We need a drive motor for our brick-built radio-controlled cars, sold through our web shop at about 50,000 a year. It turns two cross axles that pass right through it, 16 mm apart, both ways: one at 1,330 rpm free, the other at about 1,800. The slow one should give 25 mN m steadily for about 7 W at 9 V, and 0.13 N m at stall. Supply is an outside battery box or receiver, 7.4 to 9 V, which does the switching and speed control. Use is dry and on the floor, and the model's own beams carry its weight.

It has to fit our system: 8 mm grid, 4.8 mm pins, cross axles 4.8 across with 1.8 mm arms. I want pin holes in two rows 32 mm apart with the axles midway, plus at least four holes 32 mm higher for bodywork. Keep it within 95 x 45 x 50 mm and 75 g, and the axle end under 18 mm thick for its first 50 mm. A fixed lead must reach 220 mm to our stacking plug: 2 x 2 grid units, 6.4 mm high, with two studs (4.8 by 1.8 mm), a 3.3 x 9.9 mm socket and four contacts at 1.6 mm pitch. The outer two are steady 9 V and ground, the inner two drive the motor, and another plug must stack on top.

Returns worry me most. It must survive a 1 m drop in its parcel, a child holding the wheels still, a 20 N tug on the lead and an axle shoved through with 25 N. It has to pass EN 71 and EN 62115 and not disturb the radio. We're a normal toy maker: toolroom, moulding and assembly here, with outside suppliers for machining, sheet metal, springs, castings, gears, rubber, foam, stampings, motors, wire, electronics, printing and packaging.

---

## What the loads ask for

Positions run from the slow axle (x) and from the underside (z). The hard cases are a stalled axle at 0.13 N m, a 25 N push down through an axle, a 20 N pull on the lead and the drop. The 18 mm limit on the axle end decides the layout.

## Standing the motor up

A flat-sided 280-size motor is 24.2 x 18.3 x 30.5 mm and gives 22 mN m stalled and 11,000 rpm free.

| Choice | Option | Result at the limits |
|---|---|---|
| Motor | Flat, in the axle end | 18.3 + two 1.3 walls = 20.9 mm, over 18 |
| | Flat, behind the axle end | Fits, but needs a right-angle mesh |
| | **Upright at the rear** | All shafts parallel, 24.2 mm of length |
| Motor height | On top of the gearbox, face at z 14.8 | 50.1 mm tall, over 50 |
| | **Sunk in, face at z 8.5** | 43.8 mm tall |
| Reduction, motor to fast axle, 44.1 mm | One mesh, 6.1:1 | Wheel 76 mm across, over 45 |
| | Two equal meshes | Wheel 31 mm across, cuts into the pin holes |
| | **Three meshes** | Wheels 20 mm across, inside the 23.4 mm gearbox |

The result is an L: a flat gearbox with a tower. The sunk motor fills the upper rear, so its pinion works at the very bottom and the train climbs in four levels toward the axles.

## Gears from 11,000 rpm to two axles

The teeth are 17:32, 17:32 and 18:31 at module 0.6, then 17:23 at module 0.8. The last pair has a centre distance of 0.8 x 40 / 2 = 16 mm, which is the axle spacing. The total is 8.26:1, and the axles turn in opposite senses. A profile shift of 0.3 in the first three meshes takes 0.18 mm off each wheel's radius and leaves at least 0.28 mm to the side walls.

| Axis | Free speed | Torque at stall |
|---|---|---|
| Motor | 11,000 rpm | 22 mN m |
| Fast axle | 1,800 rpm | 0.105 N m |
| Slow axle | 1,330 rpm | 22 x 8.26 x 0.72 = 0.13 N m |

The 0.72 is an assumed efficiency for four greased meshes. The steady 25 mN m needs 25 / (8.26 x 0.72) = 4.2 mN m at the motor, 19% of its stall torque. The current is 0.2 + 3.0 x 0.19 = 0.77 A, or 7 W. At stall the fast gear's upper teeth carry 15 N, about 24 MPa at the root (15 / (2.6 x 0.8 x 0.30)), against a yield of about 65 MPa for acetal. The groove inside these teeth leaves a rim of only 1 mm; its stress is still to be worked out, and the rim thickened if that is too high.

## Running the axles in plastic

The output gears have 6.9 mm journals that run greased, straight in the ABS shells, with 0.1 mm a side and lands of about 4 and 3.2 mm. At the steady load the fast gear's upper land sees an estimated 0.12 MPa at 0.52 m/s, so I start without bushes. Wear of the ABS is to be tested; if the bores widen, they need bushes. A heavy wheel hung on the axle would wear these bores; that load belongs on the model's beams.

Four nibs near each mouth of the cross socket close it to 4.72 mm, so an axle stays put. The two middle gears turn on fixed 2 mm steel pins, pressed into the housing and steadied by the cover.

## Centring a motor that goes in from above

The 11.76 mm pinion has to pass the motor's seat, so the hole there is 12 mm and cannot centre the 6.15 mm front boss. A ring pressed on the boss fills the tapered hole with 0.02 mm a side. Ribs on the can's flats take the torque. A foam pad, squeezed from 1.5 to 1.0 mm under the cap, holds the motor down. At the steady load the motor turns about 3 W into heat (7 W in, 3.9 W out), so the tower has three rows of vents.

## Closing it without screws

Cover and cap snap in with four hooks each. The cover's are 1.1 mm thick, free for 5.9 mm and bend 0.35 mm: 1.5 x 1.1 x 0.35 / 5.9² = 1.7% strain, once. Four pegs dowel the cover round the gear pins.

The front hooks sit at x 7.2 to 11, with their windows hidden in the lugs. An axle pushed down at x = 0 therefore hangs about 9 mm ahead of them, and each takes at least 14 N. Ribs 4.5 mm high stiffen the cover there.

## Pieces at 50,000 a year

This volume pays for moulds and a progressive die.

| Piece | Material | Process | What it asks of the shape |
|---|---|---|---|
| Housing | ABS | Moulded, two slides | Lugs and vents open sideways |
| Bottom cover, tower cap | ABS | Moulded, two slides | Slides free the barbs |
| Output gears, first cluster gear, pilot ring | Acetal | Moulded | Cored recesses, draft |
| Second cluster gear | PA6 | Moulded | Runs between two acetal gears; sunk gates |
| Pinion | Brass C360 | Turned, hobbed | Plain through bore |
| Plug shell, plug insert | ABS | Moulded, two slides each | Slides form windows and spring arms |
| Contacts, 2 + 2 | Phosphor bronze, tinned | Stamped | One blank, tabs bent two ways |
| Motor pad | Silicone foam | Die-cut | Plain disc |

Bought parts are the motor, two ISO 2338 pins 2 x 12, a resettable fuse, a 100 nF capacitor and the ribbon. The motor is a special order: a 6.15 x 2 mm rear boss, tags of 2.9 mm at most and a short knurled shaft.

## A lead that gets tugged

The lead is a four-core ribbon, 5.6 x 1.4 mm, with about 255 mm of it free. Under the cap it weaves round two lips and a bar, 330° in all, through 1.2 mm gaps. At a friction of 0.3, a 20 N pull leaves about 20 / e^1.73 = 3.5 N at the solder joints. In the plug a rib bends it through 1.15 mm gaps, and forks on the contacts cut through the insulation as the plug shuts.

The inner cores feed the motor through the fuse. The outer cores end blind under the cap. The capacitor bridges the motor's tags against radio noise.

## Assembly and service

1. Turn the housing over. Press in the pins, drop in the slow, fast, second and first gears, grease them and snap the cover on.
2. Press the ring, then the pinion, on the motor. Solder and glue the capacitor and fuse. Thread the ribbon through the cap and solder it.
3. Lower the motor in while turning an axle, lay on the pad and snap the cap shut.
4. Press the contacts into the plug insert, lay the cores on the forks, press the shell on and run solvent into the neck.

With the cap off, the motor lifts out. The plug is closed for good.

## Check against the brief

| Target | Verdict |
|---|---|
| 95 x 45 x 50 mm | Met: 85.9 x 39.4 x 43.8 without the lead |
| Axle end under 18 mm for 50 mm | Met: 15.5 mm for 55.7 mm |
| 75 g | Estimated 63 g; to be weighed |
| Pins, grid, axles | Spacing met: twelve holes of 4.85 mm in rows 32 mm apart, four of them 32 mm higher; axles midway, 16 mm apart. The sockets' waist is the axle's own 4.8 x 1.8 mm, so their fit must be set on trial mouldings |
| Plug and stacking | Sizes met: 15.8 mm square without the lead's neck, 6.4 high, studs 4.8 x 1.8, socket 3.3 x 9.9, four contacts at 1.6; grip and contact to be tested |
| Lead, 220 mm | Met: about 255 mm |
| 1,330 and 1,800 rpm | Not shown: 11,000 / 8.26 = 1,332 rpm leaves nothing for gear drag, which is to be tested; a faster motor is the remedy |
| 25 mN m for 7 W | Missed for long runs, which the fuse may cut; the 7 W is calculated, and long runs are to be tested with the new fuse |
| 0.13 N m at stall | Just missed, even on a supply that gives 3.2 A at 9 V: the lead's 0.07 Ω beside the motor's 2.8 Ω leaves 0.131 x 2.8 / 2.87 = 0.128 N m, and the fuse takes more. The motor needs more stall torque; to be tested |
| 7.4 to 9 V | Runs on both, and both ways as the supply reverses it; speed and stall torque fall with voltage |
| Held wheels | To be tested with the new fuse, which trips later, at 1 A, at 3.2 A and at the highest current that it lets pass |
| 25 N axle push | To be tested |
| 20 N tug, 1 m drop | To be tested |
| EN 71, EN 62115, radio | To be tested |
| 50,000 a year | Met by the processes chosen: 25 an hour over 2,000 working hours, and such mouldings take under a minute a shot |

Weak spots, all still open but for the vents, which suit the dry use asked for:

- **Fuse:** it is glued to the motor and holds 0.9 A cold, less when warm. It protects against lasting overload but may cut a long run at 0.77 A. Before release it must give way to one that still holds the steady load's measured current at the motor's measured running temperature. Whether that one fits beside the cap's socket is to be checked. The model below still has the old fuse.
- **Supply:** full stall torque needs 3.2 A, and small battery boxes limit at 0.75 to 1 A. At 1 A the slow axle stalls at 22 x 0.8 / 3.0 x 8.26 x 0.72 = 35 mN m, and 0.75 A is just short of the steady load. Question to the buyer: which box or receiver will drive the cars, and does it give 3.2 A at 9 V?
- **Cover:** under the 25 N push the seam at the nose opens by an estimated 0.56 mm of the lip's 0.8 mm. Should the lip come free in the test, it must be taller and the ribs stiffer.
- **Last mesh:** both output gears are acetal, which wears faster on itself than on PA6. This mesh is greased and the slowest of the four, but its life is to be tested. If it wears out early, the slow gear must change to PA6.
- **Vents:** they are open, so the motor is for dry use only.

design.py (build123d, millimetres) builds the pieces and their assembly, and ends with product, the parts list, where each made piece names the folder of its shop programs. Its other words: bodies: what moves as one, the first standing still; joins: how the copies of a body hold; joints: a tree, each at 0 in the pose drawn; couples: gears, screws, belts and cables; cables: drawn only; order: each copy with the way it comes from, and how far; show: about six seconds of the product at work; yearly: how many are made in a year; spec: the ratings, loads, sizes and flows of such a product; drives: what moves each axis. Part 1 of 2:

FILE: design.py
"""L-shaped 9 V geared motor for brick models: two through outputs, a ribbon lead and a stacking plug."""

import collections
import functools
import math

from build123d import *


# Brick system: beam holes for 4.8 pins, cross axle 4.8 x 1.8, studs 4.8
GRID = 8
PIN_HOLE_D = 4.85  # at half depth
COUNTERBORE_D, COUNTERBORE_H = 6.2, 0.8
CROSS_SPAN, CROSS_ARM, CROSS_ROUND = 4.8, 1.8, 0.45  # at the socket's waist
CROSS_LEAD_IN = 0.2
AXLE_GRIP = 0.04  # a side: four nibs behind each mouth close the span to 4.72 and hold an axle with about 10 N
NIB_R, NIB_L, NIB_RAMP, NIB_DEPTH = 0.6, 0.8, 1, 2.6
STUD_D, STUD_H = 4.8, 1.8
STUD_GRIP = 0.05  # set on trial mouldings, as for every brick

# Moulding
WALL = 1.3
DRAFT, FINE_DRAFT = 1, 0.55
PLAY = 0.1  # a side, between shells
LATCH_PLAY = 0.05  # behind the barbs of cover and plug, whose pegs keep them pressed home
PEG_HOLE_D, PEG_GRIP = 1.6, 0.08  # hexagonal pegs, so much larger across their corners than their round holes
SIDES = (-1, 1)
STANDING = (Align.CENTER, Align.CENTER, Align.MIN)
HANGING = (Align.CENTER, Align.CENTER, Align.MAX)

# Gear train, from the motor: the driver has the profile shift and the wheel its negative; the levels lie 0.6 apart
Mesh = collections.namedtuple("Mesh", "module driver wheel shift z0 z1")
MESH_1 = Mesh(0.6, 17, 32, 0.3, 1.9, 3.9)
MESH_2 = Mesh(0.6, 17, 32, 0.3, 4.5, 6.7)
MESH_3 = Mesh(0.6, 18, 31, 0.3, 7.3, 10)
MESH_4 = Mesh(0.8, 17, 23, 0, 10.6, 13.2)
PRESSURE_ANGLE = 20
BACKLASH = 0.07  # taken off each tooth
END_PLAY = 0.1  # at each end of a gear
LEAD_IN, BORE_CHAMFER = 0.3, 0.2  # the smaller one where a thrust face is narrow
GEAR_WEB, GEAR_RIM = 1.3, 1.3
SLOW_X = 0
FAST_X, SECOND_X, FIRST_X, MOTOR_X = (
    SLOW_X + sum(m.module * (m.driver + m.wheel) / 2 for m in (MESH_4, MESH_3, MESH_2, MESH_1)[:count]) for count in (1, 2, 3, 4)
)
RATIO = math.prod(m.wheel / m.driver for m in (MESH_1, MESH_2, MESH_3, MESH_4))  # 8.26

# Output hubs: they run greased, straight in collars of housing and cover, on lands of 4 and 3.2.
# The tooth forces of the rated load give 0.12 MPa at 0.52 m/s on the fast hub's upper land.
HUB_D, HUB_BORE = 6.9, 7.1  # at the outer ends; journal and bore have the same draft
HUB_Z0, HUB_Z1, HUB_ROUND = 0.2, 15.5, 0.35
SHOULDER_R, SHOULDER_Z = 4.15, 4
COLLAR_R, COLLAR_Z = 4.55, 10.8  # the housing's collars reach down into a groove of each gear
HUB_GROOVE_W, HUB_GROOVE_Z, THRUST_W = 1.35, 10.6, 0.8
GREASE_R, GREASE_DEPTH = 0.5, 0.25  # two grooves in each bore, shut toward the outside
SLOW_ANGLE, FAST_CROSS_ANGLE = -18, -32

# Cluster gears and their ISO 2338 pins, which are pressed into the housing and steadied by the cover
PIN_D, PIN_L, PIN_Z = 2, 12, 1.2
PIN_SEAT_D, PIN_SEAT_L, PIN_SOCKET_D, PIN_END_PLAY = 1.97, 2.9, 2.04, 0.2
CLUSTER_BORE, CLUSTER_HUB_R, CLUSTER_CORE_R = 2.1, 1.9, 3.2  # a wheel's rim can rock 0.19 at most
CLUSTER_HUB_Z, FIRST_HUB_TOP, SECOND_HUB_TOP = 2.7, 8.3, 10.2
PIN_BOSS_R, HUB_ROOM = 2.3, 0.2
GATES, GATE_WELL_R, GATE_WELL_D, GATE_WELL_H = 3, 3.2, 1.5, 0.35  # the gates' marks lie sunk, clear of all that runs

# Gearbox
HALF_W = 11.7
NOSE_X, NOSE_HALF_W, CHEEK_X = -11.7, 7.4, -2.8
NOSE_ROUND, CHEEK_ROUND = 2.2, 4
REAR_HALF_W = 8.5
SEAM_Z, NOSE_Z, NOSE_CHAMFER = 3.4, 14.8, 0.8
CEILING_Z = NOSE_Z - WALL
STEP_X, PLATFORM_R = 15.6, 8.6
PAD_R, PAD_H = 7.6, 0.25
RING_R0, RING_R1, RING_H = 4.2, 5.5, 0.3
RING_NOTCHES, RING_NOTCH_R, RING_NOTCH_W = 8, 4.9, 1.3
DIMPLE_D, DIMPLE_H = 1.8, 0.25
DECK_EDGE_Z, DECK_CROWN_Z, DECK_ROUND = 13.3, 14.45, 0.7
SPINE_X, SPINE_R, SPINE_BLEND, SPINE_Z, SPINE_RISE = 23, 6.5, 8, 14.77, 2.1  # its crest starts at SPINE_Z and rises by that angle
RIB_X, RIB_PITCH, RIBS, RIB_W, RIB_H, RIB_Y = 26.9, 4.8, 3, 1, 0.25, (2.2, 11.1)
WEDGE = ((40.8, 1.5), (42.1, 6.3), (44.1, 9.2), (44.1, 10.5), (50, 10.5), (50, 1.5))
WEDGE_Z, WEDGE_SLOPE, WEDGE_FLANK = 15, 3.5, (-0.7, 0.85, -1.3)

# Lugs: two plates joined by a tube round each pin hole
LUG_Y, LUG_R, LUG_T, LUG_PLATE, TUBE_R = 2 * GRID, 3.7, 7.8, 1.35, 3.6
LOWER_LUG_Z = 4
UPPER_LUG_Z = LOWER_LUG_Z + 4 * GRID
FRONT_HOLES, REAR_HOLES = (2 * GRID, 3 * GRID), (7 * GRID, 8 * GRID)
LEAD_FLANK, MID_FLANK, REAR_FLANK = 45, 48, 54
LUG_BLEND_R, BELT_HALF_W = 9, 13.1
FRONT_POCKET, REAR_POCKET = (4.6, 30.7), (49.3, 70.9)
LUG_SLOT_W, LUG_SLOT_Y, LUG_SKIN_Y = 1, 12.6, 17.1
CROWN_WINDOW_X = (48.9, 50.5)

# Tower
TOWER_X, TOWER_FRONT_HALF_W, TOWER_CORNER_X, TOWER_ROUND = 44, 5.8, 50, 1.2
TOP_Z = UPPER_LUG_Z + LUG_T
BROW_HALF_W, BROW_ROUND = 8.3, 2
BORE = ((45.7, 5.4), (50.6, 10.3), (70.9, 10.3), (72.65, 7.9))  # at the cap's ledge
VENT_Z, VENT_H, VENT_PITCH, VENT_ROWS, SLAT_CHAMFER = 16.55, 3.1, 4.9, 3, 0.4
MULLION_HALF_W, CORNER_VENT_X, SIDE_VENT_X = 0.9, 54.9, (57.2, 67.2)
SEAT_Z = 8.5
SEAT_HOLE_D = (12, 12.4)  # below and above: it lets the pinion through, and the pilot ring lies captive in its taper
GUIDE_RIBS = ((56, 34), (66, 15.5))  # x, top; at the seat they key the can by its flats without play
GUIDE_RIB_W, GUIDE_LEAD, TOWER_BOSS_Z, TOWER_BOSS_FOOT = 1.4, 0.7, 14.5, 0.4
NOTCH_X, NOTCH_HALF_W = 71.6, 3.2
NOTCH_Z, SILL_ROUND = 41.75, 0.6

# Snap hooks: x from and x to, and the height of the catch
# The cover's are free for 5.9 and strained 1.7%; the cap's for 6.4 and 1.4%, and they catch under the upper lugs.
COVER_HOOKS, COVER_CATCH_Z = ((7.2, 11), (68.3, 70.5)), 9.3
CAP_HOOKS, CAP_CATCH_Z = ((50.7, 53.7), (64.2, 68)), 35.85
HOOK_T = 1.1  # at the root
BARB, BARB_LAND, BARB_RAMP, BARB_INSET = 0.35, 0.15, 0.95, 0.1  # the ramps lie at 25 degrees
HOOK_ROOT_R, HOOK_ROOM, HOOK_WAY_Y = 0.4, 0.2, 8.2
CAP_WAY_Y, CAP_WAY_ROOM = 10.75, 0.3  # the cap's hooks run in ways in the tower's walls, so that they have room to bend beside the motor's flats
COVER_HOOK_Z, CAP_HOOK_Z = COVER_CATCH_Z + BARB_LAND + BARB_RAMP, CAP_CATCH_Z - BARB_LAND - BARB_RAMP

# Bottom cover, with a raised sole and two blank label panels
COVER_Z, COVER_CHAMFER, FLOOR_Z = 0.5, 0.7, 1.5
SEAM_CHAMFER = 0.2
SOLE = ((SLOW_X, 7.4), (20, 7.4), (28, 10), (70.4, 10), (72.3, 7.6))
PANEL_X, PANEL_Y, PANEL_H = (30, 67.5), (0.7, 8), 0.2
DISH_R0, DISH_R1, DISH_H = 4.2, 5.3, 0.3
LIP_T, LIP_Z, LIP_GAPS = 1, 4.2, ((5, 57), (67.2, 71.6))
# ribs in the tray, below the fast wheel, and the side view of the long ones, whose tails pass under the second wheel
TRAY_RIB_T, TRAY_RIB_Y, TRAY_RIB_Z = 1, 6.2, 6
TRAY_RIB = ((SLOW_X - COLLAR_R, FLOOR_Z), (SECOND_X, FLOOR_Z), (21.5, MESH_1.z1), (19, TRAY_RIB_Z), (SLOW_X, TRAY_RIB_Z))
# four pegs, in the corners between the wheels, dowel the cover to the housing round the gear pins
COVER_PEGS = [((a + b) / 2, side * 9.8) for a, b in ((FAST_X, SECOND_X), (SECOND_X, FIRST_X)) for side in SIDES]
COVER_PEG_L, PEG_BOSS_R, PEG_CORE_Z = 3, 1.75, 11.4

# Tower cap
CAP = ((45.5, 5.6), (50.9, 11.25), (70.5, 11.25), (73.15, 7.8))
CAP_GAP, CAP_FLANGE, CAP_T, RELIEF_H = 0.1, 0.95, 1.55, 0.5
FLANGE_Z, CAP_Z = TOP_Z - CAP_FLANGE, TOP_Z - CAP_T
LEDGE_Z = FLANGE_Z - 0.1  # the cap clicks in on this ledge; the motor's pad then lifts it on to its barbs
SPIGOT_PLAY = 0.05
RELIEF_X = 59.4
RELIEF_FRONT = ((47.2, 0), (50.9, 8.2), (57, 9.8))
RELIEF_REAR = ((70.1, 9.8), (71.8, 4.2), (70.7, 3.6), (70.7, 0))
EYE_R0, EYE_R1 = 3.9, 4.8
SPOKE_ANGLES, SPOKE_W, SPOKE_ROOT_W, SPOKE_ROOT_R = (46, 137), 1.1, (3.4, 1.8), 8
WINDOW_X, WINDOW_HALF_W = (65.2, 69.6), 3
WINDOW_MIDDLE_X = sum(WINDOW_X) / 2
# the lead is threaded under a lip, over a bar beneath the window and down before a second lip, through gaps of 1.2
BAR_D, BAR_Z, BAR_CHEEK = 2, 41, 0.9
JAW_T, JAW_ROUND, HEEL_X, JAW_X = (1.5, 1.1), 0.3, 71.5, 71.9  # the front lip merges with the socket
BOSS_SOCKET_D, BOSS_SOCKET_R, BOSS_SOCKET_GAP = 6.2, 4.1, 0.4  # centres the motor's rear boss; the gap takes up the can's tolerance

# Can motor, size 280, its end cap flush with the can; ordered with this rear boss and tags, and a short knurled shaft, drawn at its longest
CAN_D, CAN_FLATS, CAN_L, CAN_ROUND = 24.2, 18.3, 30.5, 0.8
BOSS_D, BOSS_H, REAR_BOSS_H = 6.15, 1.6, 2
FACE_HOLE_D, FACE_HOLE_PITCH = 2.3, 11.5
TAG_R, TAG_ANGLE, TAG_T, TAG_W, TAG_H = 10, 30, 0.3, 2, 2.9
TAG_EYE_D, TAG_EYE_Z = 1.2, 1.9
SHAFT_D, KNURL_D, SHAFT_RECESS = 2, 2.04, 0.5
PINION_L, PINION_Z = 4, MESH_1.z0
MOTOR_REAR_Z = SEAT_Z + CAN_L
MOTOR_REAR = Location((MOTOR_X, 0, MOTOR_REAR_Z), (0, 0, TAG_ANGLE))  # the tags stand along its x, and their eyes look along its y

# Pilot ring: pressed on the front boss before the pinion, it centres the motor in the seat
PILOT_PLAY, PILOT_BORE, PILOT_T = 0.02, 6.1, WALL

# Pad of firm silicone foam in the cap's socket: squeezed by a third, it keeps the motor on its seat with about 4 N
FOAM_D, FOAM_T, FOAM_ROOM = 6, 1.5, 1

# Fuse and capacitor: they lie on the motor's rear face, with their legs through the tags' eyes; places about MOTOR_REAR
LEG_D, LEG_BEND, LEG_LOW, LEG_BEYOND = 0.5, 0.6, 0.5, 0.8
FUSE_D, FUSE_T, FUSE_PITCH, FUSE_Y = 7.4, 2.4, 5.1, 4.8
FUSE_KNEE_Y, FUSE_TAIL_L = -3.6, 3.5
CAPACITOR_D, CAPACITOR_T, CAPACITOR_AT, CAPACITOR_KNEE_Y = 4.4, 1.8, (3.2, -9.1), -3

# Stacking plug, 2 x 2 studs; x points to the lead
PLUG_W, PLUG_H, PLUG_WALL, PLUG_ROOF = 15.8, 6.4, 1.5, 1.1
PLUG_INSIDE = PLUG_W - 2 * PLUG_WALL
SOCKET_X = 3.15
RIM, TROUGH, TONGUE = (6.1, 11, 12.6), (3.3, 9.2, 9.9), (2.8, 8.8, 9.4)  # across, straight length, length over the round ends
RIM_RELIEF_W, RIM_RELIEF_H = 7.2, 0.15
NECK_X, NECK_W, CORE_Z = 11.5, 7.8, 4.2
NECK_PANEL, NECK_PANEL_X, NECK_PANEL_H = (4.5, 5.5), 8.75, 0.15
NECK_CHEEK, NECK_ROUND, UNDER_PANEL = 1.05, 0.4, (4, 4.4)
HUMP_X, HUMP_W, HUMP_Z, NECK_POCKET_L = 8.7, 1.2, 4.6, 3  # a rib bends the lead up into a pocket, through gaps of 1.15
NECK_FLARE = 0.4  # toward the forks
NECK_GAP = 0.025  # a side: solvent is drawn in between the cheeks and the insert's neck, whose 18 mm2 then hold about 90 N
NECK_LIP_R, NECK_LIP_W, NECK_LIP_Z = 1, 6.4, 6.6
LATCH_W, LATCH_Z = 3.2, (3.4, 4.5)
INSERT_Z, INSERT_T = 2, 1
ARM_T, ARM_POST = 1, (1.1, 2.2)  # the arms are strained about 2% once, as the plug is shut
INSERT_BARB, INSERT_BARB_W = 0.3, 0.9
PLUG_PEG_L, PLUG_POST_R, STUD_TOP = 1.6, 1, 1.1  # a peg in each stud
TUBE_D, TUBE_BORE, TONGUE_Z = GRID - STUD_D + 2 * STUD_GRIP, 1.3, 0.2
RIB_GRIP = 0.02  # as much as the drafted front wall grips, so that the studs centre the plug
CROSS_RIB_X = ((STUD_D - GRID) / 2 - RIB_GRIP, 0)
CONTACT_T, CONTACT_W, CONTACT_PITCH, CONTACT_ROW = 0.25, 1.6, 1.6, 1.5
CONTACT_Z, CONTACT_TAB, CONTACT_ANGLE = (0.3, 8.05), 0.72, 75  # the tips of the strip's middle, and the bend of its tabs
CONTACT_BEND, CONTACT_PLAY, CONTACT_TRAVEL = 0.5, 0.05, 0.38  # inner radius; beside the strip; behind its upper tab
CONTACT_BARB, CONTACT_BARB_Z = 0.09, (2.05, 2.7)  # they bite 0.04 into the slot's ends
WING_H, WING_NECK, WING_REACH = 0.5, 0.1, 1.5
FORK_W, FORK_Z, FORK_SLOT, FORK_SLOT_Z, FORK_MOUTH = 1.4, 4.8, 0.3, 3.8, (1, 0.35)  # for a conductor of 0.5
PRESSER_HALF_W, CORE_BEYOND = 3.6, 0.9
PLUG_PLACE = Location((-36.2, 31.1, 7.18), (51, 8, 17))

# Ribbon lead, about 255 free: x, y, z of its middle and the twist since the point before, from the tower to the plug
CORE_D = 1.4
CORES = (-1.5, -0.5, 0.5, 1.5)
LEAD_EXIT, LEAD_EXIT_ANGLE = Vector(72.9, 0, 42.8), 50
LEAD = (
    (76.4, 0, 45.7, 0), (82, 0.5, 46.7, 1), (91.3, 1, 45.8, 0), (99.5, 1.2, 45.3, 1), (106, 2, 42.4, 2),
    (110, 3, 36.9, 4), (110.3, 4.6, 30.9, 5), (108.2, 7.6, 24.8, 6), (105.3, 11.6, 19.1, 2),
    (103.5, 18, 12.5, -6), (104, 26, 7.5, -6), (108, 35, 4.5, -6), (110.5, 44, 3.4, -6),
    (106.5, 51, 3.2, 0), (99, 48.5, 3.2, 0), (92, 40, 2.9, 32), (84, 32.3, 2.4, 32),
    (73.5, 27, 1.8, 32), (61, 25.4, 1.7, 0), (52.9, 28.8, 2.3, 6), (45.2, 31.8, 2.1, 7), (38, 33, 2, 13),
    (33.3, 34.2, 2.5, 16), (28.6, 36.3, 4.1, 16), (21.4, 37.5, 7, 11), (13.6, 37.9, 10, 7), (5.5, 37.8, 12.5, 6),
    (-3.4, 36.6, 14, 8), (-11, 35.6, 14.4, 12), (-17.4, 33.4, 13.6, 19),
)


def lean(length, angle=DRAFT):
    """What a drafted face gives way over that length."""
    return length * math.tan(math.radians(angle))


def mirrored(half):
    """An outline from the corners of its +y half, which are listed from the nose to the rear."""
    return [(x, -y) for x, y in half if y] + list(half[::-1])


def corners(sketch, *points):
    """The vertices of a sketch at those points and at their mirror images."""
    return [v for v in sketch.vertices() if any(math.hypot(v.X - x, abs(v.Y) - y) < 0.01 for x, y in points)]


def span(x, y, mode=Mode.ADD):
    """A rectangle from x[0] to x[1] and from y[0] to y[1] in the open sketch."""
    with Locations((sum(x) / 2, sum(y) / 2)):
        Rectangle(abs(x[1] - x[0]), abs(y[1] - y[0]), mode=mode)


def side_prism(x, z, y, angle=DRAFT):
    """A block on each side, x by z at y[0], that widens by the angle out to y[1]: the shape of a slide's core."""
    wider = lean(y[1] - y[0], angle)
    with BuildPart() as prism:
        with BuildSketch(Plane.XY.offset(z[0] - 1)):
            Polygon((x[0], y[0]), (x[1], y[0]), (x[1] + wider, y[1]), (x[0] - wider, y[1]), align=None)
        extrude(amount=z[1] - z[0] + 2)
        with BuildSketch(Plane.YZ.offset(x[0] - 1)):
            Polygon((y[0], z[0]), (y[1], z[0] - wider), (y[1], z[1] + wider), (y[0], z[1]), align=None)
        extrude(amount=x[1] - x[0] + 2, mode=Mode.INTERSECT)
        mirror(about=Plane.XZ)
    return prism.part


def lead_in(d, z, way, size=LEAD_IN):
    """The chamfer at the mouth z of a bore that runs up (1) or down (-1) from there."""
    with BuildPart() as cone, Locations(Plane((0, 0, z), x_dir=(1, 0, 0), z_dir=(0, 0, way))):
        Cone(d / 2 + size, d / 2 - size, 2 * size, align=STANDING)
    return cone.part


def peg(length):
    """A hexagonal peg with a pointed end, standing on the origin; its corners are crushed in a round hole."""
    r = (PEG_HOLE_D + PEG_GRIP) / 2
    with BuildPart() as part:
        with BuildSketch():
            RegularPolygon(r, 6)
        extrude(amount=length)
        chamfer(part.edges().group_by(Axis.Z)[-1], BORE_CHAMFER)
    return part.part


def hub_bore(length, blind):
    """An output's bearing from its inner mouth at the origin upward, with a lead-in and two grease grooves that end blind."""
    mouth_r = HUB_BORE / 2 + lean(length, FINE_DRAFT)
    with BuildPart() as bore:
        Cone(mouth_r, HUB_BORE / 2, length, align=STANDING)
        add(lead_in(2 * mouth_r, 0, 1, BORE_CHAMFER))
        with PolarLocations(mouth_r + GREASE_DEPTH - GREASE_R, 2):
            Cone(GREASE_R, GREASE_R - lean(blind), blind, align=STANDING)
    return bore.part


# ---------------------------------------------------------------- housing


def flank(hole_x, way, angle, y):
    """The point at y of a lug's flank, which leaves the round about a pin hole toward the nose (-1) or the rear (1)."""
    return (hole_x + way * (lean(LUG_R, angle / 2) + (LUG_Y + LUG_R - y) / lean(1, angle)), y)


def lug_tips(holes, front, rear):
    return [flank(holes[0], -1, front, LUG_Y + LUG_R), flank(holes[1], 1, rear, LUG_Y + LUG_R)]


NOSE_CORNER, CHEEK_CORNER = (NOSE_X + lean(NOSE_HALF_W), NOSE_HALF_W), (CHEEK_X, HALF_W)
NOSE_END = [(NOSE_X, 0), NOSE_CORNER, CHEEK_CORNER]
REAR_CORNER = flank(REAR_HOLES[1], 1, REAR_FLANK, REAR_HALF_W)
REAR_X = REAR_CORNER[0] + lean(REAR_HALF_W)
REAR_END = [flank(REAR_HOLES[1], 1, REAR_FLANK, HALF_W), REAR_CORNER, (REAR_X, 0)]


def gearbox_plan(inset=0):
    """The outline that housing and cover share at their seam."""
    with BuildSketch() as plan:
        Polygon(mirrored(NOSE_END + REAR_END), align=None)
        if inset:
            offset(amount=-inset, kind=Kind.INTERSECTION)
        nose = plan.vertices().group_by(Axis.X)
        fillet(nose[1], max(NOSE_ROUND - inset, 0.5))
        fillet(plan.vertices().filter_by(lambda v: abs(v.X - CHEEK_X) < 1), CHEEK_ROUND - inset)
    return plan.sketch


def tower_plan():
    front = [(TOWER_X + lean(TOWER_FRONT_HALF_W), TOWER_FRONT_HALF_W), (TOWER_CORNER_X, HALF_W)]
    with BuildSketch() as plan:
        Polygon(mirrored([(TOWER_X, 0), *front, *REAR_END]), align=None)
        fillet(corners(plan, *front), TOWER_ROUND)
    return plan.sketch


def deck_section(x, lift=0):
    """The roof between the fast output and the tower, across the gearbox at x."""
    with BuildSketch(Plane.YZ.offset(x)) as section:
        with BuildLine():
            ThreePointArc((-HALF_W, DECK_EDGE_Z + lift), (0, DECK_CROWN_Z + lift), (HALF_W, DECK_EDGE_Z + lift))
            Polyline((HALF_W, DECK_EDGE_Z + lift), (HALF_W, SEAM_Z), (-HALF_W, SEAM_Z), (-HALF_W, DECK_EDGE_Z + lift))
        make_face()
        fillet(section.vertices().group_by(Axis.Y)[-1], DECK_ROUND)
    return section.sketch


def spined_deck():
    """The roof from inside the round platform to inside the tower, with the rising spine blended into it."""
    length = TOWER_CORNER_X + GRID - SPINE_X
    with BuildPart() as deck:
        extrude(deck_section(SPINE_X), amount=length, dir=(1, 0, 0))
        with BuildSketch(Plane.YZ.offset(SPINE_X)), Locations((0, SPINE_Z)):
            Circle(SPINE_R, align=(Align.CENTER, Align.MAX))
            Rectangle(2 * SPINE_R, SPINE_R, align=(Align.CENTER, Align.MAX), mode=Mode.INTERSECT)
        extrude(amount=length / math.cos(math.radians(SPINE_RISE)), dir=(1, 0, lean(1, SPINE_RISE)))
        fillet(deck.edges().filter_by(lambda e: e.length > length - 1 and 0 < abs(e.center().Y) < SPINE_R), SPINE_BLEND)
    return deck.part


def lug_tubes(holes, z):
    """The tubes round a pair of pin holes on each side, with their webs to the wall."""
    with BuildPart() as tubes:
        with BuildSketch(Plane.XY.offset(z + COUNTERBORE_H)):
            root = lean(LUG_Y - HALF_W)
            x0, x1 = holes[0] - TUBE_R, holes[1] + TUBE_R
            Polygon(mirrored([(x0 - root, HALF_W), (x0, LUG_Y), (x1, LUG_Y), (x1 + root, HALF_W)]), align=None)
            with Locations([(x, side * LUG_Y) for x in holes for side in SIDES]):
                Circle(TUBE_R)
        extrude(amount=LUG_T - 2 * COUNTERBORE_H - 0.2)
        middle = sum(holes) / 2
        add(side_prism((middle - LUG_SLOT_W / 2, middle + LUG_SLOT_W / 2), (z, z + LUG_T), (LUG_SLOT_Y, LUG_Y + LUG_R)), mode=Mode.SUBTRACT)
    return tubes.part


def lower_lugs():
    """The belt round the gearbox that carries the four lower lugs."""
    root = flank(FRONT_HOLES[0], -1, LEAD_FLANK, HALF_W)
    front, rear = lug_tips(FRONT_HOLES, LEAD_FLANK, MID_FLANK), lug_tips(REAR_HOLES, MID_FLANK, REAR_FLANK)
    waist = [flank(FRONT_HOLES[1], 1, MID_FLANK, BELT_HALF_W), flank(REAR_HOLES[0], -1, MID_FLANK, BELT_HALF_W)]
    with BuildPart() as lugs:
        with BuildSketch(Plane.XY.offset(LOWER_LUG_Z)) as plan:
            Polygon(mirrored([(SLOW_X, HALF_W), root, *front, *waist, *rear, REAR_CORNER]), align=None)
            fillet(corners(plan, *front, *rear), LUG_R)
            fillet(corners(plan, root), LUG_BLEND_R)
        extrude(amount=LUG_T)
        add(side_prism((NOSE_X, REAR_X), (LOWER_LUG_Z + LUG_T, TOP_Z), (HALF_W, LUG_Y + GRID), FINE_DRAFT), mode=Mode.SUBTRACT)
        for pocket, holes in ((FRONT_POCKET, FRONT_HOLES), (REAR_POCKET, REAR_HOLES)):
            add(side_prism(pocket, (LOWER_LUG_Z + LUG_PLATE, LOWER_LUG_Z + LUG_T - LUG_PLATE), (HALF_W, LUG_Y + GRID)), mode=Mode.SUBTRACT)
            add(lug_tubes(holes, LOWER_LUG_Z))
    return lugs.part


def upper_lugs():
    """The crown of the tower with its two lugs."""
    brow = (TOWER_X + lean(BROW_HALF_W), BROW_HALF_W)
    tips = lug_tips(REAR_HOLES, MID_FLANK, REAR_FLANK)
    reach, length = (TOWER_FRONT_HALF_W - TOWER_ROUND, LUG_Y + GRID), (TOWER_X - 1, REAR_X + 1)
    with BuildPart() as lugs:
        with BuildSketch(Plane.XY.offset(UPPER_LUG_Z - 0.1)) as plan:
            Polygon(mirrored([(TOWER_X, 0), brow, *tips, *REAR_END[1:]]), align=None)
            fillet(corners(plan, *tips), LUG_R)
            fillet(corners(plan, brow), BROW_ROUND)
        extrude(amount=LUG_T + 0.1)
        add(side_prism(length, (SEAT_Z, UPPER_LUG_Z - 0.08), reach, FINE_DRAFT), mode=Mode.SUBTRACT)
        add(side_prism(length, (UPPER_LUG_Z + LUG_PLATE, TOP_Z - LUG_PLATE - 0.1), reach, FINE_DRAFT), mode=Mode.SUBTRACT)
        add(lug_tubes(REAR_HOLES, UPPER_LUG_Z + 0.15))
    return lugs.part


def open_counterbores(holes, z, up):
    """Counterbores that are open to the side, with their floor at z; up is 1 on top of a lug and -1 beneath it."""
    half, reach = COUNTERBORE_D / 2, LUG_R + 1
    floor = Plane((0, LUG_Y, z), x_dir=(1, 0, 0), z_dir=(0, up * lean(1, FINE_DRAFT), 1))
    with BuildPart() as bores:
        with BuildSketch(floor):
            with Locations([(x, 0) for x in holes]):
                Circle(half)
                Polygon((-half, 0), (half, 0), (half + lean(reach), reach), (-half - lean(reach), reach), align=None)
            for x, outward in zip(holes, SIDES):
                span((x, x + outward * reach), (LUG_SKIN_Y - LUG_Y, reach))
        extrude(amount=up * (COUNTERBORE_H + 0.2))
        mirror(about=Plane.XZ)
    return bores.part


def pin_holes(holes, mouth_z, way):
    """Pin holes that run up (1) or down (-1) through the lugs from the face at mouth_z, where they have a round counterbore."""
    taper = lean(LUG_T / 2, FINE_DRAFT)
    mouth = Plane((0, 0, mouth_z), x_dir=(1, 0, 0), z_dir=(0, 0, way))
    with BuildPart() as bores, Locations(mouth), Locations([(x, side * LUG_Y) for x in holes for side in SIDES]):
        Cone(PIN_HOLE_D / 2 + taper, PIN_HOLE_D / 2 - taper, LUG_T, align=STANDING)
        Cone(COUNTERBORE_D / 2 + lean(2 * COUNTERBORE_H), COUNTERBORE_D / 2, 2 * COUNTERBORE_H)
    return bores.part


@functools.cache
def housing_skin():
    """The housing's outer body, still solid."""
    with BuildPart() as skin:
        with BuildSketch(Plane.XY.offset(SEAM_Z)):
            add(gearbox_plan())
        extrude(amount=NOSE_Z - SEAM_Z)
        chamfer(skin.faces().sort_by(Axis.Z)[-1].edges(), NOSE_CHAMFER)
        split(bisect_by=Plane.YZ.offset(STEP_X), keep=Keep.BOTTOM)
        extrude(deck_section(STEP_X), amount=SPINE_X - STEP_X, dir=(1, 0, 0))
        add(spined_deck())

        # round platform over the fast gear, pad, and a notched ring round each output
        with Locations((FAST_X, 0, NOSE_Z)):
            Cone(PLATFORM_R + WALL, PLATFORM_R, WALL, align=(Align.CENTER, Align.CENTER, Align.MAX))
        with BuildSketch(Plane.XY.offset(NOSE_Z)), Locations(((SLOW_X + FAST_X) / 2, 0)):
            SlotCenterToCenter(FAST_X - SLOW_X, 2 * PAD_R)
        extrude(amount=PAD_H)
        with BuildSketch(Plane.XY.offset(NOSE_Z + PAD_H)), Locations((SLOW_X, 0), (FAST_X, 0)):
            Circle(RING_R1)
            Circle(RING_R0, mode=Mode.SUBTRACT)
            with PolarLocations(0, RING_NOTCHES):
                Polygon((RING_R0 - 0.2, -RING_NOTCH_W / 2), (RING_NOTCH_R, 0), (RING_R0 - 0.2, RING_NOTCH_W / 2), align=None, mode=Mode.SUBTRACT)
        extrude(amount=RING_H)
        with Locations(((SLOW_X + FAST_X) / 2, 0, NOSE_Z + PAD_H)):
            Cylinder(DIMPLE_D / 2, 2 * DIMPLE_H, mode=Mode.SUBTRACT)

        # cross ribs, and the two wedges with their curved fronts at the tower's foot
        with BuildPart():
            for k in range(RIBS):
                extrude(deck_section(RIB_X + k * RIB_PITCH, RIB_H), amount=RIB_W, dir=(1, 0, 0))
            add(side_prism((STEP_X, TOWER_X), (SEAT_Z, TOP_Z), RIB_Y, 0), mode=Mode.INTERSECT)
        with BuildPart():
            with BuildSketch(Plane.XY.offset(WEDGE_Z).rotated((-WEDGE_SLOPE, 0, 0))):
                with BuildLine():
                    ThreePointArc(WEDGE[:3])
                    Polyline(*WEDGE[2:], WEDGE[0])
                make_face()
            extrude(amount=Vector(WEDGE_FLANK).length, dir=WEDGE_FLANK)
            mirror(about=Plane.XZ)

        with BuildSketch(Plane.XY.offset(SEAM_Z)):
            add(tower_plan())
        extrude(amount=TOP_Z - SEAM_Z)
        add(lower_lugs())
        add(upper_lugs())
    return skin.part


@functools.cache
def gear_room():
    """The hollow of the gearbox, open below, with the pin sockets and the outputs' bores."""
    plate_z = SEAT_Z - WALL
    with BuildPart() as room:
        for z in (SEAM_Z, CEILING_Z):
            with BuildSketch(Plane.XY.offset(z)):
                add(gearbox_plan(WALL + lean(z - SEAM_Z, FINE_DRAFT)))
        loft(ruled=True)
        with BuildPart(mode=Mode.SUBTRACT):  # under the deck
            with BuildSketch(Plane.XY.offset(SEAT_Z)):
                span((STEP_X - WALL, REAR_X), (-HALF_W, HALF_W))
                with Locations((FAST_X, 0)):
                    Circle(PLATFORM_R - WALL / 2, mode=Mode.SUBTRACT)
            extrude(amount=NOSE_Z - SEAT_Z)
            extrude(deck_section(SLOW_X, -WALL), amount=REAR_X + 1, dir=(1, 0, 0), mode=Mode.SUBTRACT)
        with BuildSketch(Plane.YZ.offset(RIB_X)), Locations((0, SPINE_Z + lean(RIB_X - SPINE_X, SPINE_RISE) - WALL)):  # under the spine
            Circle(SPINE_R - WALL, align=(Align.CENTER, Align.MAX))
            Rectangle(2 * SPINE_R, 2 * WALL, align=(Align.CENTER, Align.MAX), mode=Mode.INTERSECT)
        extrude(amount=FIRST_X - RIB_X, dir=(1, 0, lean(1, SPINE_RISE)))
        with BuildSketch(Plane.XY.offset(plate_z)):  # the tower's foot
            Polygon(mirrored([(TOWER_X + 0.3, TOWER_FRONT_HALF_W), (TOWER_CORNER_X + 0.3, HALF_W), (REAR_X, HALF_W)]), align=None)
        extrude(amount=NOSE_Z - plate_z, taper=-DRAFT, mode=Mode.SUBTRACT)
        with BuildPart():  # ways for the cover's rear hooks
            with BuildSketch(Plane.XY.offset(SEAM_Z)):
                for side in SIDES:
                    span((COVER_HOOKS[1][0] - 2 * HOOK_ROOM, REAR_X), (side * HOOK_WAY_Y, side * HALF_W))
                add(gearbox_plan(WALL), mode=Mode.INTERSECT)
            extrude(amount=COVER_HOOK_Z + 2 * HOOK_ROOM - SEAM_Z, taper=FINE_DRAFT)
        for x, hub_top in ((FIRST_X, FIRST_HUB_TOP), (SECOND_X, SECOND_HUB_TOP)):
            face_z = hub_top + END_PLAY
            depth = PIN_Z + PIN_L - face_z
            entry = depth - PIN_SEAT_L  # drafted; only the seat is straight
            with Locations((x, 0, face_z)):
                Cone(PIN_BOSS_R, PIN_BOSS_R + lean(NOSE_Z - face_z), NOSE_Z - face_z, align=STANDING, mode=Mode.SUBTRACT)
                Cylinder(CLUSTER_HUB_R + HUB_ROOM, face_z - SEAM_Z, align=HANGING)
                Cylinder(PIN_SEAT_D / 2, depth, align=STANDING)
                if entry > LEAD_IN:
                    Cone(PIN_SEAT_D / 2 + lean(entry, FINE_DRAFT), PIN_SEAT_D / 2, entry, align=STANDING)
                add(lead_in(PIN_SEAT_D, 0, 1))
        with Locations((SLOW_X, 0, COLLAR_Z), (FAST_X, 0, COLLAR_Z)):
            Cone(COLLAR_R, COLLAR_R + lean(CEILING_Z - COLLAR_Z), CEILING_Z - COLLAR_Z, align=STANDING, mode=Mode.SUBTRACT)
            length = NOSE_Z + PAD_H - COLLAR_Z
            add(hub_bore(length, length - WALL - PAD_H))
        with Locations([(x, y, SEAM_Z) for x, y in COVER_PEGS]):
            Cone(PEG_BOSS_R, PEG_BOSS_R + lean(NOSE_Z - SEAM_Z, FINE_DRAFT), NOSE_Z - SEAM_Z, align=STANDING, mode=Mode.SUBTRACT)
            Cylinder(PEG_HOLE_D / 2, COVER_PEG_L, align=STANDING)
            add(lead_in(PEG_HOLE_D, 0, 1, BORE_CHAMFER))
            cored = PEG_CORE_Z - SEAM_Z - COVER_PEG_L
            with Locations((0, 0, COVER_PEG_L)):
                Cone(PEG_HOLE_D / 2, PEG_HOLE_D / 2 - lean(cored), cored, align=STANDING)
    return room.part


@functools.cache
def tower_room():
    """The motor's bore, open above, with its guide ribs and the recess for the cap."""
    with BuildPart() as room:
        with BuildSketch(Plane.XY.offset(LEDGE_Z)):
            Polygon(mirrored(BORE), align=None)
        extrude(amount=LEDGE_Z - SEAT_Z, dir=(0, 0, -1), taper=FINE_DRAFT)
        for x, top in GUIDE_RIBS:
            with BuildSketch(Plane.XY.offset(SEAT_Z)):
                for side in SIDES:
                    span((x - GUIDE_RIB_W / 2, x + GUIDE_RIB_W / 2), (side * CAN_FLATS / 2, side * HALF_W))
            extrude(amount=top - SEAT_Z, taper=FINE_DRAFT, mode=Mode.SUBTRACT)
            with BuildSketch(Plane.YZ.offset(x)):
                Polygon((CAN_FLATS / 2, top - 2 * GUIDE_LEAD), (CAN_FLATS / 2 + GUIDE_LEAD, top), (CAN_FLATS / 2, top), align=None)
                mirror(about=Plane.YZ)
            extrude(amount=GUIDE_RIB_W, both=True)
        boss_r = MOTOR_X - CAN_D / 2 - PLAY - FIRST_X  # the first pin's boss
        with Locations((FIRST_X, 0, SEAT_Z)):
            Cone(boss_r, boss_r - lean(TOWER_BOSS_Z - SEAT_Z), TOWER_BOSS_Z - SEAT_Z, align=STANDING, mode=Mode.SUBTRACT)
            Cone(boss_r + TOWER_BOSS_FOOT, boss_r - TOWER_BOSS_FOOT, 2 * TOWER_BOSS_FOOT, align=STANDING, mode=Mode.SUBTRACT)
        with Locations((MOTOR_X, 0, SEAT_Z)):
            Cone(SEAT_HOLE_D[0] / 2, SEAT_HOLE_D[1] / 2, WALL, align=HANGING)
            add(lead_in(SEAT_HOLE_D[1], 0, -1, BORE_CHAMFER))
        for x0, x1 in CAP_HOOKS:  # a way for each hook, with a lead-in for its barb
            with BuildSketch(Plane.XY.offset(LEDGE_Z)):
                span((x0 - CAP_WAY_ROOM, x1 + CAP_WAY_ROOM), (-CAP_WAY_Y, CAP_WAY_Y))
            extrude(amount=LEDGE_Z - CAP_HOOK_Z + CAP_WAY_ROOM, dir=(0, 0, -1), taper=FINE_DRAFT)
            with BuildSketch(Plane.YZ.offset(x0)):
                Polygon((CAP_WAY_Y - LEAD_IN, LEDGE_Z - 4 * LEAD_IN), (CAP_WAY_Y + LEAD_IN, LEDGE_Z), (CAP_WAY_Y - LEAD_IN, LEDGE_Z), align=None)
                mirror(about=Plane.YZ)
            extrude(amount=x1 - x0, dir=(1, 0, 0))
        with BuildSketch(Plane.XY.offset(LEDGE_Z)):
            Polygon(mirrored(CAP), align=None)
            offset(amount=CAP_GAP, kind=Kind.INTERSECTION)
        extrude(amount=TOP_Z - LEDGE_Z)
        with BuildSketch(Plane.XY.offset(NOTCH_Z)):
            span((NOTCH_X, REAR_X + 1), (-NOTCH_HALF_W, NOTCH_HALF_W))
        extrude(amount=TOP_Z - NOTCH_Z, taper=-DRAFT)
        wall_x = BORE[-1][0] - lean(LEDGE_Z - NOTCH_Z, FINE_DRAFT)
        with BuildSketch(Plane.XZ):  # the sill is rounded where the lead bends over it
            span((NOTCH_X, wall_x + SILL_ROUND), (NOTCH_Z - SILL_ROUND, NOTCH_Z))
            with Locations((wall_x + SILL_ROUND, NOTCH_Z - SILL_ROUND)):
                Circle(SILL_ROUND, mode=Mode.SUBTRACT)
        extrude(amount=NOTCH_HALF_W, both=True)
    return room.part


def on_corner_sill(edge):
    """True for the outer edge of a slat's top, on a cut front corner of the tower."""
    x, y, z = edge.center()
    row = (z + lean(abs(y) - MULLION_HALF_W) - VENT_Z) / VENT_PITCH
    on_corner = abs(x - TOWER_CORNER_X + HALF_W - abs(y)) < 0.1 and TOWER_X + 2 < x < TOWER_CORNER_X - 2
    return on_corner and abs(row - round(row)) < 0.01 and 0 <= round(row) < VENT_ROWS


@functools.cache
def make_housing():
    with BuildPart() as housing:
        add(housing_skin())
        add(gear_room(), mode=Mode.SUBTRACT)
        add(tower_room(), mode=Mode.SUBTRACT)

        add(pin_holes(FRONT_HOLES + REAR_HOLES, LOWER_LUG_Z, 1), mode=Mode.SUBTRACT)
        add(pin_holes(REAR_HOLES, TOP_Z, -1), mode=Mode.SUBTRACT)
        for holes in (FRONT_HOLES, REAR_HOLES):
            add(open_counterbores(holes, LOWER_LUG_Z + LUG_T - COUNTERBORE_H, 1), mode=Mode.SUBTRACT)
        add(open_counterbores(REAR_HOLES, UPPER_LUG_Z + COUNTERBORE_H, -1), mode=Mode.SUBTRACT)

        for row in range(VENT_ROWS):
            z = VENT_Z + row * VENT_PITCH
            for x in ((TOWER_X - 1, CORNER_VENT_X), SIDE_VENT_X):
                add(side_prism(x, (z, z + VENT_H), (MULLION_HALF_W, HALF_W + 1)), mode=Mode.SUBTRACT)
        sills = housing.edges().filter_by(GeomType.LINE).filter_by(on_corner_sill)
        chamfer(sills, SLAT_CHAMFER)

        # windows for the cover's hooks at the back of the lower lugs' pockets, and for the cap's close under the upper lugs
        through = (HALF_W - 2 * WALL, HALF_W + 0.2)
        for hooks, z in ((COVER_HOOKS, (COVER_CATCH_Z - LATCH_PLAY, COVER_HOOK_Z)), (CAP_HOOKS, (CAP_HOOK_Z, CAP_CATCH_Z))):
            for x0, x1 in hooks:
                add(side_prism((x0 - PLAY, x1 + PLAY), z, through, 0), mode=Mode.SUBTRACT)
        add(side_prism(CROWN_WINDOW_X, (UPPER_LUG_Z + LUG_PLATE, CAP_Z), (BROW_HALF_W - 0.3, HALF_W + 0.2), 0), mode=Mode.SUBTRACT)
    return housing.part


# ---------------------------------------------------------------- cover and cap


def snap_hooks(hooks, wall_y, face_y, root_z, catch_z, tip_z):
    """Hooks inside both side walls, rounded at the root; each barb has a square catch and a ramp from its tip."""
    way = math.copysign(1, tip_z - root_z)
    tip_y = face_y - lean(abs(tip_z - root_z), FINE_DRAFT)
    back_y, inside_y = face_y - HOOK_T, face_y - HOOK_T / 2
    with BuildPart() as part:
        for x0, x1 in hooks:
            with BuildSketch(Plane.XY.offset(root_z)):
                span((x0, x1), (back_y, face_y))
            extrude(amount=abs(tip_z - root_z), dir=(0, 0, way), taper=FINE_DRAFT)
            with BuildSketch(Plane.YZ.offset(x0 + BARB_INSET)):
                Polygon((inside_y, catch_z), (wall_y + BARB, catch_z), (wall_y + BARB, catch_z + way * BARB_LAND), (tip_y, tip_z), (inside_y, tip_z), align=None)
                span((back_y - HOOK_ROOT_R, inside_y), (root_z, root_z + way * HOOK_ROOT_R))
                with Locations((back_y - HOOK_ROOT_R, root_z + way * HOOK_ROOT_R)):
                    Circle(HOOK_ROOT_R + lean(HOOK_ROOT_R), mode=Mode.SUBTRACT)
            extrude(amount=x1 - x0 - 2 * BARB_INSET, dir=(1, 0, 0))
        mirror(about=Plane.XZ)
    return part.part


COVER_WALL_Y = HALF_W - WALL - lean(COVER_CATCH_Z - SEAM_Z, FINE_DRAFT)
CAP_WALL_Y = CAP_WAY_Y - lean(LEDGE_Z - CAP_CATCH_Z, FINE_DRAFT)


def tray_ribs(foot_y):
    """Two ribs beside the outputs' collars, and one across between the front hooks' feet. They carry the push of an axle to those hooks."""
    middle, half = (SLOW_X + FAST_X) / 2, TRAY_RIB_T / 2
    with BuildPart() as ribs:
        with BuildSketch(Plane.XY.offset(FLOOR_Z)):
            span((middle - half, middle + half), (-HALF_W, HALF_W))
            for side in SIDES:
                span((NOSE_X, FIRST_X), (side * (TRAY_RIB_Y - half), side * (TRAY_RIB_Y + half)))
        extrude(amount=TRAY_RIB_Z - FLOOR_Z, taper=FINE_DRAFT)
        with BuildSketch(Plane.XZ):
            Polygon(TRAY_RIB, align=None)
        extrude(amount=HALF_W, both=True, mode=Mode.INTERSECT)
        with BuildSketch(Plane.YZ):
            Polygon(both_sides([(foot_y, FLOOR_Z), (foot_y, SEAM_Z), (TRAY_RIB_Y + half, TRAY_RIB_Z)]), align=None)
        extrude(amount=FIRST_X, both=True, mode=Mode.INTERSECT)
    return ribs.part

@functools.cache
def make_bottom_cover():
    with BuildPart() as cover:
        with BuildSketch(Plane.XY.offset(SEAM_Z - SEAM_CHAMFER)) as rim:
            add(gearbox_plan())
        extrude(amount=SEAM_Z - SEAM_CHAMFER - COVER_Z, dir=(0, 0, -1), taper=DRAFT)
        chamfer(cover.faces().sort_by(Axis.Z)[0].edges(), COVER_CHAMFER)
        extrude(rim.sketch, amount=SEAM_CHAMFER, dir=(0, 0, 1), taper=45)
        with BuildSketch():
            Polygon(mirrored(SOLE), align=None)
            with Locations((SLOW_X, 0)):
                Circle(SOLE[0][1])
        extrude(amount=COVER_Z)
        with BuildSketch() as panels:
            for side in SIDES:
                span(PANEL_X, [side * y for y in PANEL_Y])
            fillet(panels.vertices(), 1)
        extrude(amount=PANEL_H, mode=Mode.SUBTRACT)

        # tray, and a lip at each end that locates it in the housing
        with BuildSketch(Plane.XY.offset(FLOOR_Z)):
            add(gearbox_plan(WALL + PLAY))
        extrude(amount=SEAM_Z, mode=Mode.SUBTRACT)
        with BuildSketch(Plane.XY.offset(FLOOR_Z)):
            add(gearbox_plan(WALL + PLAY))
            add(gearbox_plan(WALL + PLAY + LIP_T), mode=Mode.SUBTRACT)
            span(LIP_GAPS[0], (-HALF_W, HALF_W), Mode.SUBTRACT)
            for side in SIDES:
                span(LIP_GAPS[1], (side * (HOOK_WAY_Y - LIP_T), side * HALF_W), Mode.SUBTRACT)
        extrude(amount=LIP_Z - FLOOR_Z)

        # hooks and pegs stand on feet that are tied to the rim
        face_y = HALF_W - WALL - PLAY
        foot_y = face_y - HOOK_T - HOOK_ROOT_R
        with BuildSketch(Plane.XY.offset(FLOOR_Z)):
            for x in COVER_HOOKS:
                for side in SIDES:
                    span(x, (side * foot_y, side * face_y))
            with Locations(COVER_PEGS):
                Circle(PEG_BOSS_R - HUB_ROOM)
        extrude(amount=SEAM_Z - FLOOR_Z)
        add(tray_ribs(foot_y))
        add(snap_hooks(COVER_HOOKS, COVER_WALL_Y, face_y, SEAM_Z, COVER_CATCH_Z, COVER_HOOK_Z))
        with Locations([(x, y, SEAM_Z) for x, y in COVER_PEGS]):
            add(peg(COVER_PEG_L))

        # bearings of the outputs, and a socket for each gear pin
        collar_z = SHOULDER_Z - END_PLAY
        with Locations((SLOW_X, 0, 0), (FAST_X, 0, 0)):
            Cone(DISH_R1, DISH_R0, DISH_H, align=STANDING, mode=Mode.SUBTRACT)
            with Locations((0, 0, collar_z)):
                Cone(COLLAR_R + lean(collar_z - FLOOR_Z), COLLAR_R, collar_z - FLOOR_Z, align=HANGING)
            with Locations(Location((0, 0, collar_z), (180, 0, 0))):
                add(hub_bore(collar_z, collar_z - FLOOR_Z), mode=Mode.SUBTRACT)
        face_z = CLUSTER_HUB_Z - END_PLAY
        with Locations((FIRST_X, 0, face_z), (SECOND_X, 0, face_z)):
            Cone(PIN_BOSS_R + lean(face_z - FLOOR_Z), PIN_BOSS_R, face_z - FLOOR_Z, align=HANGING)
            Cylinder(PIN_SOCKET_D / 2, face_z - PIN_Z + PIN_END_PLAY, align=HANGING, mode=Mode.SUBTRACT)
            add(lead_in(PIN_SOCKET_D, 0, -1), mode=Mode.SUBTRACT)
    return cover.part


def cap_relief():
    """The sunk fields of the cap, between its border, its ring and its four spokes."""
    nose, shoulder, side_start = RELIEF_FRONT
    with BuildSketch() as relief:
        with BuildLine():
            TangentArc(nose, shoulder, tangent=(0, 1))
            TangentArc(side_start, shoulder, tangent=(-1, 0))
            Polyline(side_start, *RELIEF_REAR)
            mirror(about=Plane.XZ)
        make_face()
        with Locations((RELIEF_X, 0)):
            wide, narrow = (w / 2 for w in SPOKE_ROOT_W)
            spoke = [(EYE_R0, wide), (SPOKE_ROOT_R, narrow), (SPOKE_ROOT_R, SPOKE_W / 2), (2 * GRID, SPOKE_W / 2)]
            for angle in SPOKE_ANGLES:
                for side in SIDES:
                    Polygon(mirrored(spoke), rotation=side * angle, align=None, mode=Mode.SUBTRACT)
            Circle(EYE_R1, mode=Mode.SUBTRACT)
            Circle(EYE_R0)
    return relief.sketch


def lead_anchor():
    """The two lips and the bar beneath the cap's window. They bend the lead through 330 degrees, so that the cap alone holds it."""
    with BuildPart() as anchor:
        with BuildSketch(Plane.XZ) as lips:
            span((WINDOW_X[0] - JAW_T[0], WINDOW_X[0]), (BAR_Z, CAP_Z))
            span((WINDOW_X[1], WINDOW_X[1] + JAW_T[1]), (BAR_Z, CAP_Z))
            fillet(lips.vertices().group_by(Axis.Y)[0], JAW_ROUND)
        extrude(amount=WINDOW_HALF_W, both=True)
        with BuildSketch(Plane.XZ):
            with Locations((WINDOW_MIDDLE_X, BAR_Z)):
                Circle(BAR_D / 2)
            span((WINDOW_MIDDLE_X - BAR_D / 2, WINDOW_MIDDLE_X + BAR_D / 2), (BAR_Z - BAR_D / 2, BAR_Z))
        extrude(amount=WINDOW_HALF_W, both=True)
        with BuildSketch(Plane.XY.offset(CAP_Z)), Locations([(WINDOW_MIDDLE_X, side * (WINDOW_HALF_W + BAR_CHEEK / 2)) for side in SIDES]):
            Rectangle(BAR_D, BAR_CHEEK)
        extrude(amount=BAR_Z - BAR_D / 2 - CAP_Z)
    return anchor.part


@functools.cache
def make_tower_cap():
    face_y = CAP_WAY_Y - SPIGOT_PLAY
    with BuildPart() as cap:
        with BuildSketch(Plane.XY.offset(FLANGE_Z)):
            Polygon(mirrored(CAP), align=None)
        extrude(amount=CAP_FLANGE)
        with BuildSketch(Plane.XY.offset(CAP_Z)):  # spigot in the bore, with a foot for each hook
            Polygon(mirrored(BORE), align=None)
            offset(amount=-SPIGOT_PLAY, kind=Kind.INTERSECTION)
            for x in CAP_HOOKS:
                span(x, (-face_y, face_y))
        extrude(amount=FLANGE_Z - CAP_Z)
        with BuildSketch(Plane.XY.offset(TOP_Z)):
            add(cap_relief())
        extrude(amount=-RELIEF_H, mode=Mode.SUBTRACT)

        # the lead comes in by the notch and is seen again in the window
        with BuildSketch(Plane.XZ):
            Polygon((HEEL_X, CAP_Z), (REAR_X, CAP_Z), (REAR_X, TOP_Z), (NOTCH_X, TOP_Z), (JAW_X, FLANGE_Z), align=None)
        extrude(amount=NOTCH_HALF_W, both=True, mode=Mode.SUBTRACT)
        with BuildSketch(Plane.XY.offset(CAP_Z)):
            span(WINDOW_X, (-WINDOW_HALF_W, WINDOW_HALF_W))
        extrude(amount=CAP_T, mode=Mode.SUBTRACT)
        add(lead_anchor())

        # socket for the motor's rear boss and its pad; its rim stops the motor in a fall
        rim_z = MOTOR_REAR_Z + BOSS_SOCKET_GAP
        with Locations((MOTOR_X, 0, rim_z)):
            Cone(BOSS_SOCKET_R, BOSS_SOCKET_R + lean(CAP_Z - rim_z), CAP_Z - rim_z, align=STANDING)
            Cylinder(BOSS_SOCKET_D / 2, REAR_BOSS_H + FOAM_ROOM - BOSS_SOCKET_GAP, align=STANDING, mode=Mode.SUBTRACT)
            add(lead_in(BOSS_SOCKET_D, 0, 1), mode=Mode.SUBTRACT)
        add(snap_hooks(CAP_HOOKS, CAP_WALL_Y, face_y, CAP_Z, CAP_CATCH_Z, CAP_HOOK_Z))
        with BuildSketch(Plane.YZ):  # the back of each hook has a lead-in for the motor's edge
            Polygon(both_sides([(face_y - HOOK_T + LEAD_IN, CAP_HOOK_Z), (face_y - HOOK_T, CAP_CATCH_Z)]), align=None)
        extrude(amount=REAR_X, dir=(1, 0, 0), mode=Mode.SUBTRACT)
    return cap.part


# ---------------------------------------------------------------- gears


def root_radius(module, teeth, shift):
    return module * (teeth / 2 + shift - 1.25)


def tip_radius(module, teeth, shift):
    return module * (teeth / 2 + shift + 1)


def driver_of(mesh):
    return mesh.module, mesh.driver, mesh.shift


def wheel_of(mesh):
    return mesh.module, mesh.wheel, -mesh.shift


def gear_outline(module, teeth, shift):
    """Involute teeth of standard depth; one tooth points along x."""
    pitch_r, root_r, tip_r = module * teeth / 2, root_radius(module, teeth, shift), tip_radius(module, teeth, shift)
    base_r = pitch_r * math.cos(math.radians(PRESSURE_ANGLE))
    thickness = module * (math.pi / 2 + 2 * lean(shift, PRESSURE_ANGLE)) - BACKLASH

    def involute(r):
        angle = math.acos(min(base_r / r, 1))
        return math.tan(angle) - angle

    def point(r, tooth, side):
        half = thickness / (2 * pitch_r) + involute(pitch_r) - involute(r)
        return Vector(r, 0).rotate(Axis.Z, 360 * tooth / teeth + side * math.degrees(half))

    knee_r = root_r + module / 4  # the root is rounded below the mate's tip
    foot_r = base_r if base_r > knee_r + 0.1 else knee_r
    with BuildSketch() as outline:
        with BuildLine():
            for tooth in range(teeth):
                for side in SIDES:
                    ThreePointArc([point(r, tooth, side) for r in (foot_r, (foot_r + tip_r) / 2, tip_r)])
                    if foot_r > knee_r:
                        Line(point(knee_r, tooth, side), point(foot_r, tooth, side))
                ThreePointArc([point(tip_r, tooth, side) for side in (-1, 0, 1)])
                ThreePointArc(point(knee_r, tooth, 1), point(root_r, tooth + 0.5, 0), point(knee_r, tooth + 1, -1))
        make_face()
    return outline.sketch


def driver_angle(mesh, wheel_angle):
    """How the driver of a mesh stands when its wheel, on its -x side, stands at that angle."""
    return (180 - (180 + wheel_angle * mesh.wheel) / mesh.driver) % (360 / mesh.driver)


FAST_ANGLE = driver_angle(MESH_4, SLOW_ANGLE)
SECOND_ANGLE = driver_angle(MESH_3, FAST_ANGLE)
FIRST_ANGLE = driver_angle(MESH_2, SECOND_ANGLE)
PINION_ANGLE = driver_angle(MESH_1, FIRST_ANGLE)


def ring_groove(r0, r1, z0, z1):
    """A drafted ring, r0 to r1 at its mouth z0, that reaches to z1."""
    draft = lean(abs(z1 - z0))
    with BuildPart() as ring:
        with BuildSketch(Plane.XZ):
            Polygon((r0, z0), (r1, z0), (r1 - draft, z1), (r0 + draft, z1), align=None)
        revolve(axis=Axis.Z)
    return ring.part


HUB_MIDDLE_Z = (HUB_Z0 + HUB_Z1) / 2


def grip_nib():
    """A short rib along z, with a ramp at each end."""
    half = NIB_L / 2
    with BuildPart() as nib:
        with BuildSketch(Plane.XZ):
            Polygon((0, -half - NIB_RAMP), (NIB_R / 2, -half - NIB_RAMP), (NIB_R, -half), (NIB_R, half), (NIB_R / 2, half + NIB_RAMP), (0, half + NIB_RAMP), align=None)
        revolve(axis=Axis.Z)
    return nib.part


def cross_socket(turn):
    """The through socket for a cross axle: a lead-in at each mouth, the axle's own size at its waist, and nibs that grip the axle's four edges."""
    with BuildPart() as socket:
        for z in (HUB_Z0, HUB_Z0 + LEAD_IN, HUB_MIDDLE_Z, HUB_Z1 - LEAD_IN, HUB_Z1):
            wider = 2 * lean(abs(z - HUB_MIDDLE_Z), FINE_DRAFT) + 2 * CROSS_LEAD_IN * (z in (HUB_Z0, HUB_Z1))
            with BuildSketch(Plane.XY.offset(z).rotated((0, 0, turn))) as cross:
                Rectangle(CROSS_SPAN + 1, CROSS_ARM + wider)
                Rectangle(CROSS_ARM + wider, CROSS_SPAN + 1)
                Circle((CROSS_SPAN + wider) / 2, mode=Mode.INTERSECT)
                fillet(cross.vertices().sort_by_distance((0, 0, 0))[:4], CROSS_ROUND)
        loft(ruled=True)
        with Locations((0, 0, HUB_Z0 + NIB_DEPTH), (0, 0, HUB_Z1 - NIB_DEPTH)), PolarLocations(CROSS_SPAN / 2 - AXLE_GRIP + NIB_R, 4, turn):
            add(grip_nib(), mode=Mode.SUBTRACT)
    return socket.part


def output_hub(web_z):
    """Both journals of an output, and the shoulder that rises from the cover's collar to the gear's web."""
    r = HUB_D / 2
    with BuildPart() as hub:
        with BuildSketch(Plane.XZ) as section:
            Polygon(
                (0, HUB_Z0), (r, HUB_Z0), (r + lean(SHOULDER_Z - HUB_Z0, FINE_DRAFT), SHOULDER_Z),
                (SHOULDER_R, SHOULDER_Z), (SHOULDER_R + lean(web_z - SHOULDER_Z, FINE_DRAFT), web_z),
                (r + lean(HUB_Z1 - web_z, FINE_DRAFT), web_z), (r, HUB_Z1), (0, HUB_Z1),
                align=None,
            )
            fillet(corners(section, (r, HUB_Z0), (r, HUB_Z1)), HUB_ROUND)
        revolve(axis=Axis.Z)
    return hub.part


def thrust_ring():
    """The ring on top of an output gear that runs against the housing's ceiling."""
    with BuildPart() as ring:
        with BuildSketch(Plane.XY.offset(MESH_4.z1)):
            Circle(HUB_D / 2 + HUB_GROOVE_W + THRUST_W)
        extrude(amount=CEILING_Z - END_PLAY - MESH_4.z1)
    return ring.part


def hub_groove():
    """The room for the housing's collar round an output's upper journal; it keeps that bearing's grease."""
    r, depth = HUB_D / 2 + HUB_GROOVE_W, CEILING_Z - END_PLAY - HUB_GROOVE_Z
    with BuildPart() as groove, Locations((0, 0, HUB_GROOVE_Z)):
        Cone(r - lean(depth), r, depth, align=STANDING)
    return groove.part


SLOW_BOSS_R, SLOW_BOSS_Z = HUB_D / 2 + HUB_GROOVE_W + 1, HUB_GROOVE_Z - GEAR_WEB  # floors the groove
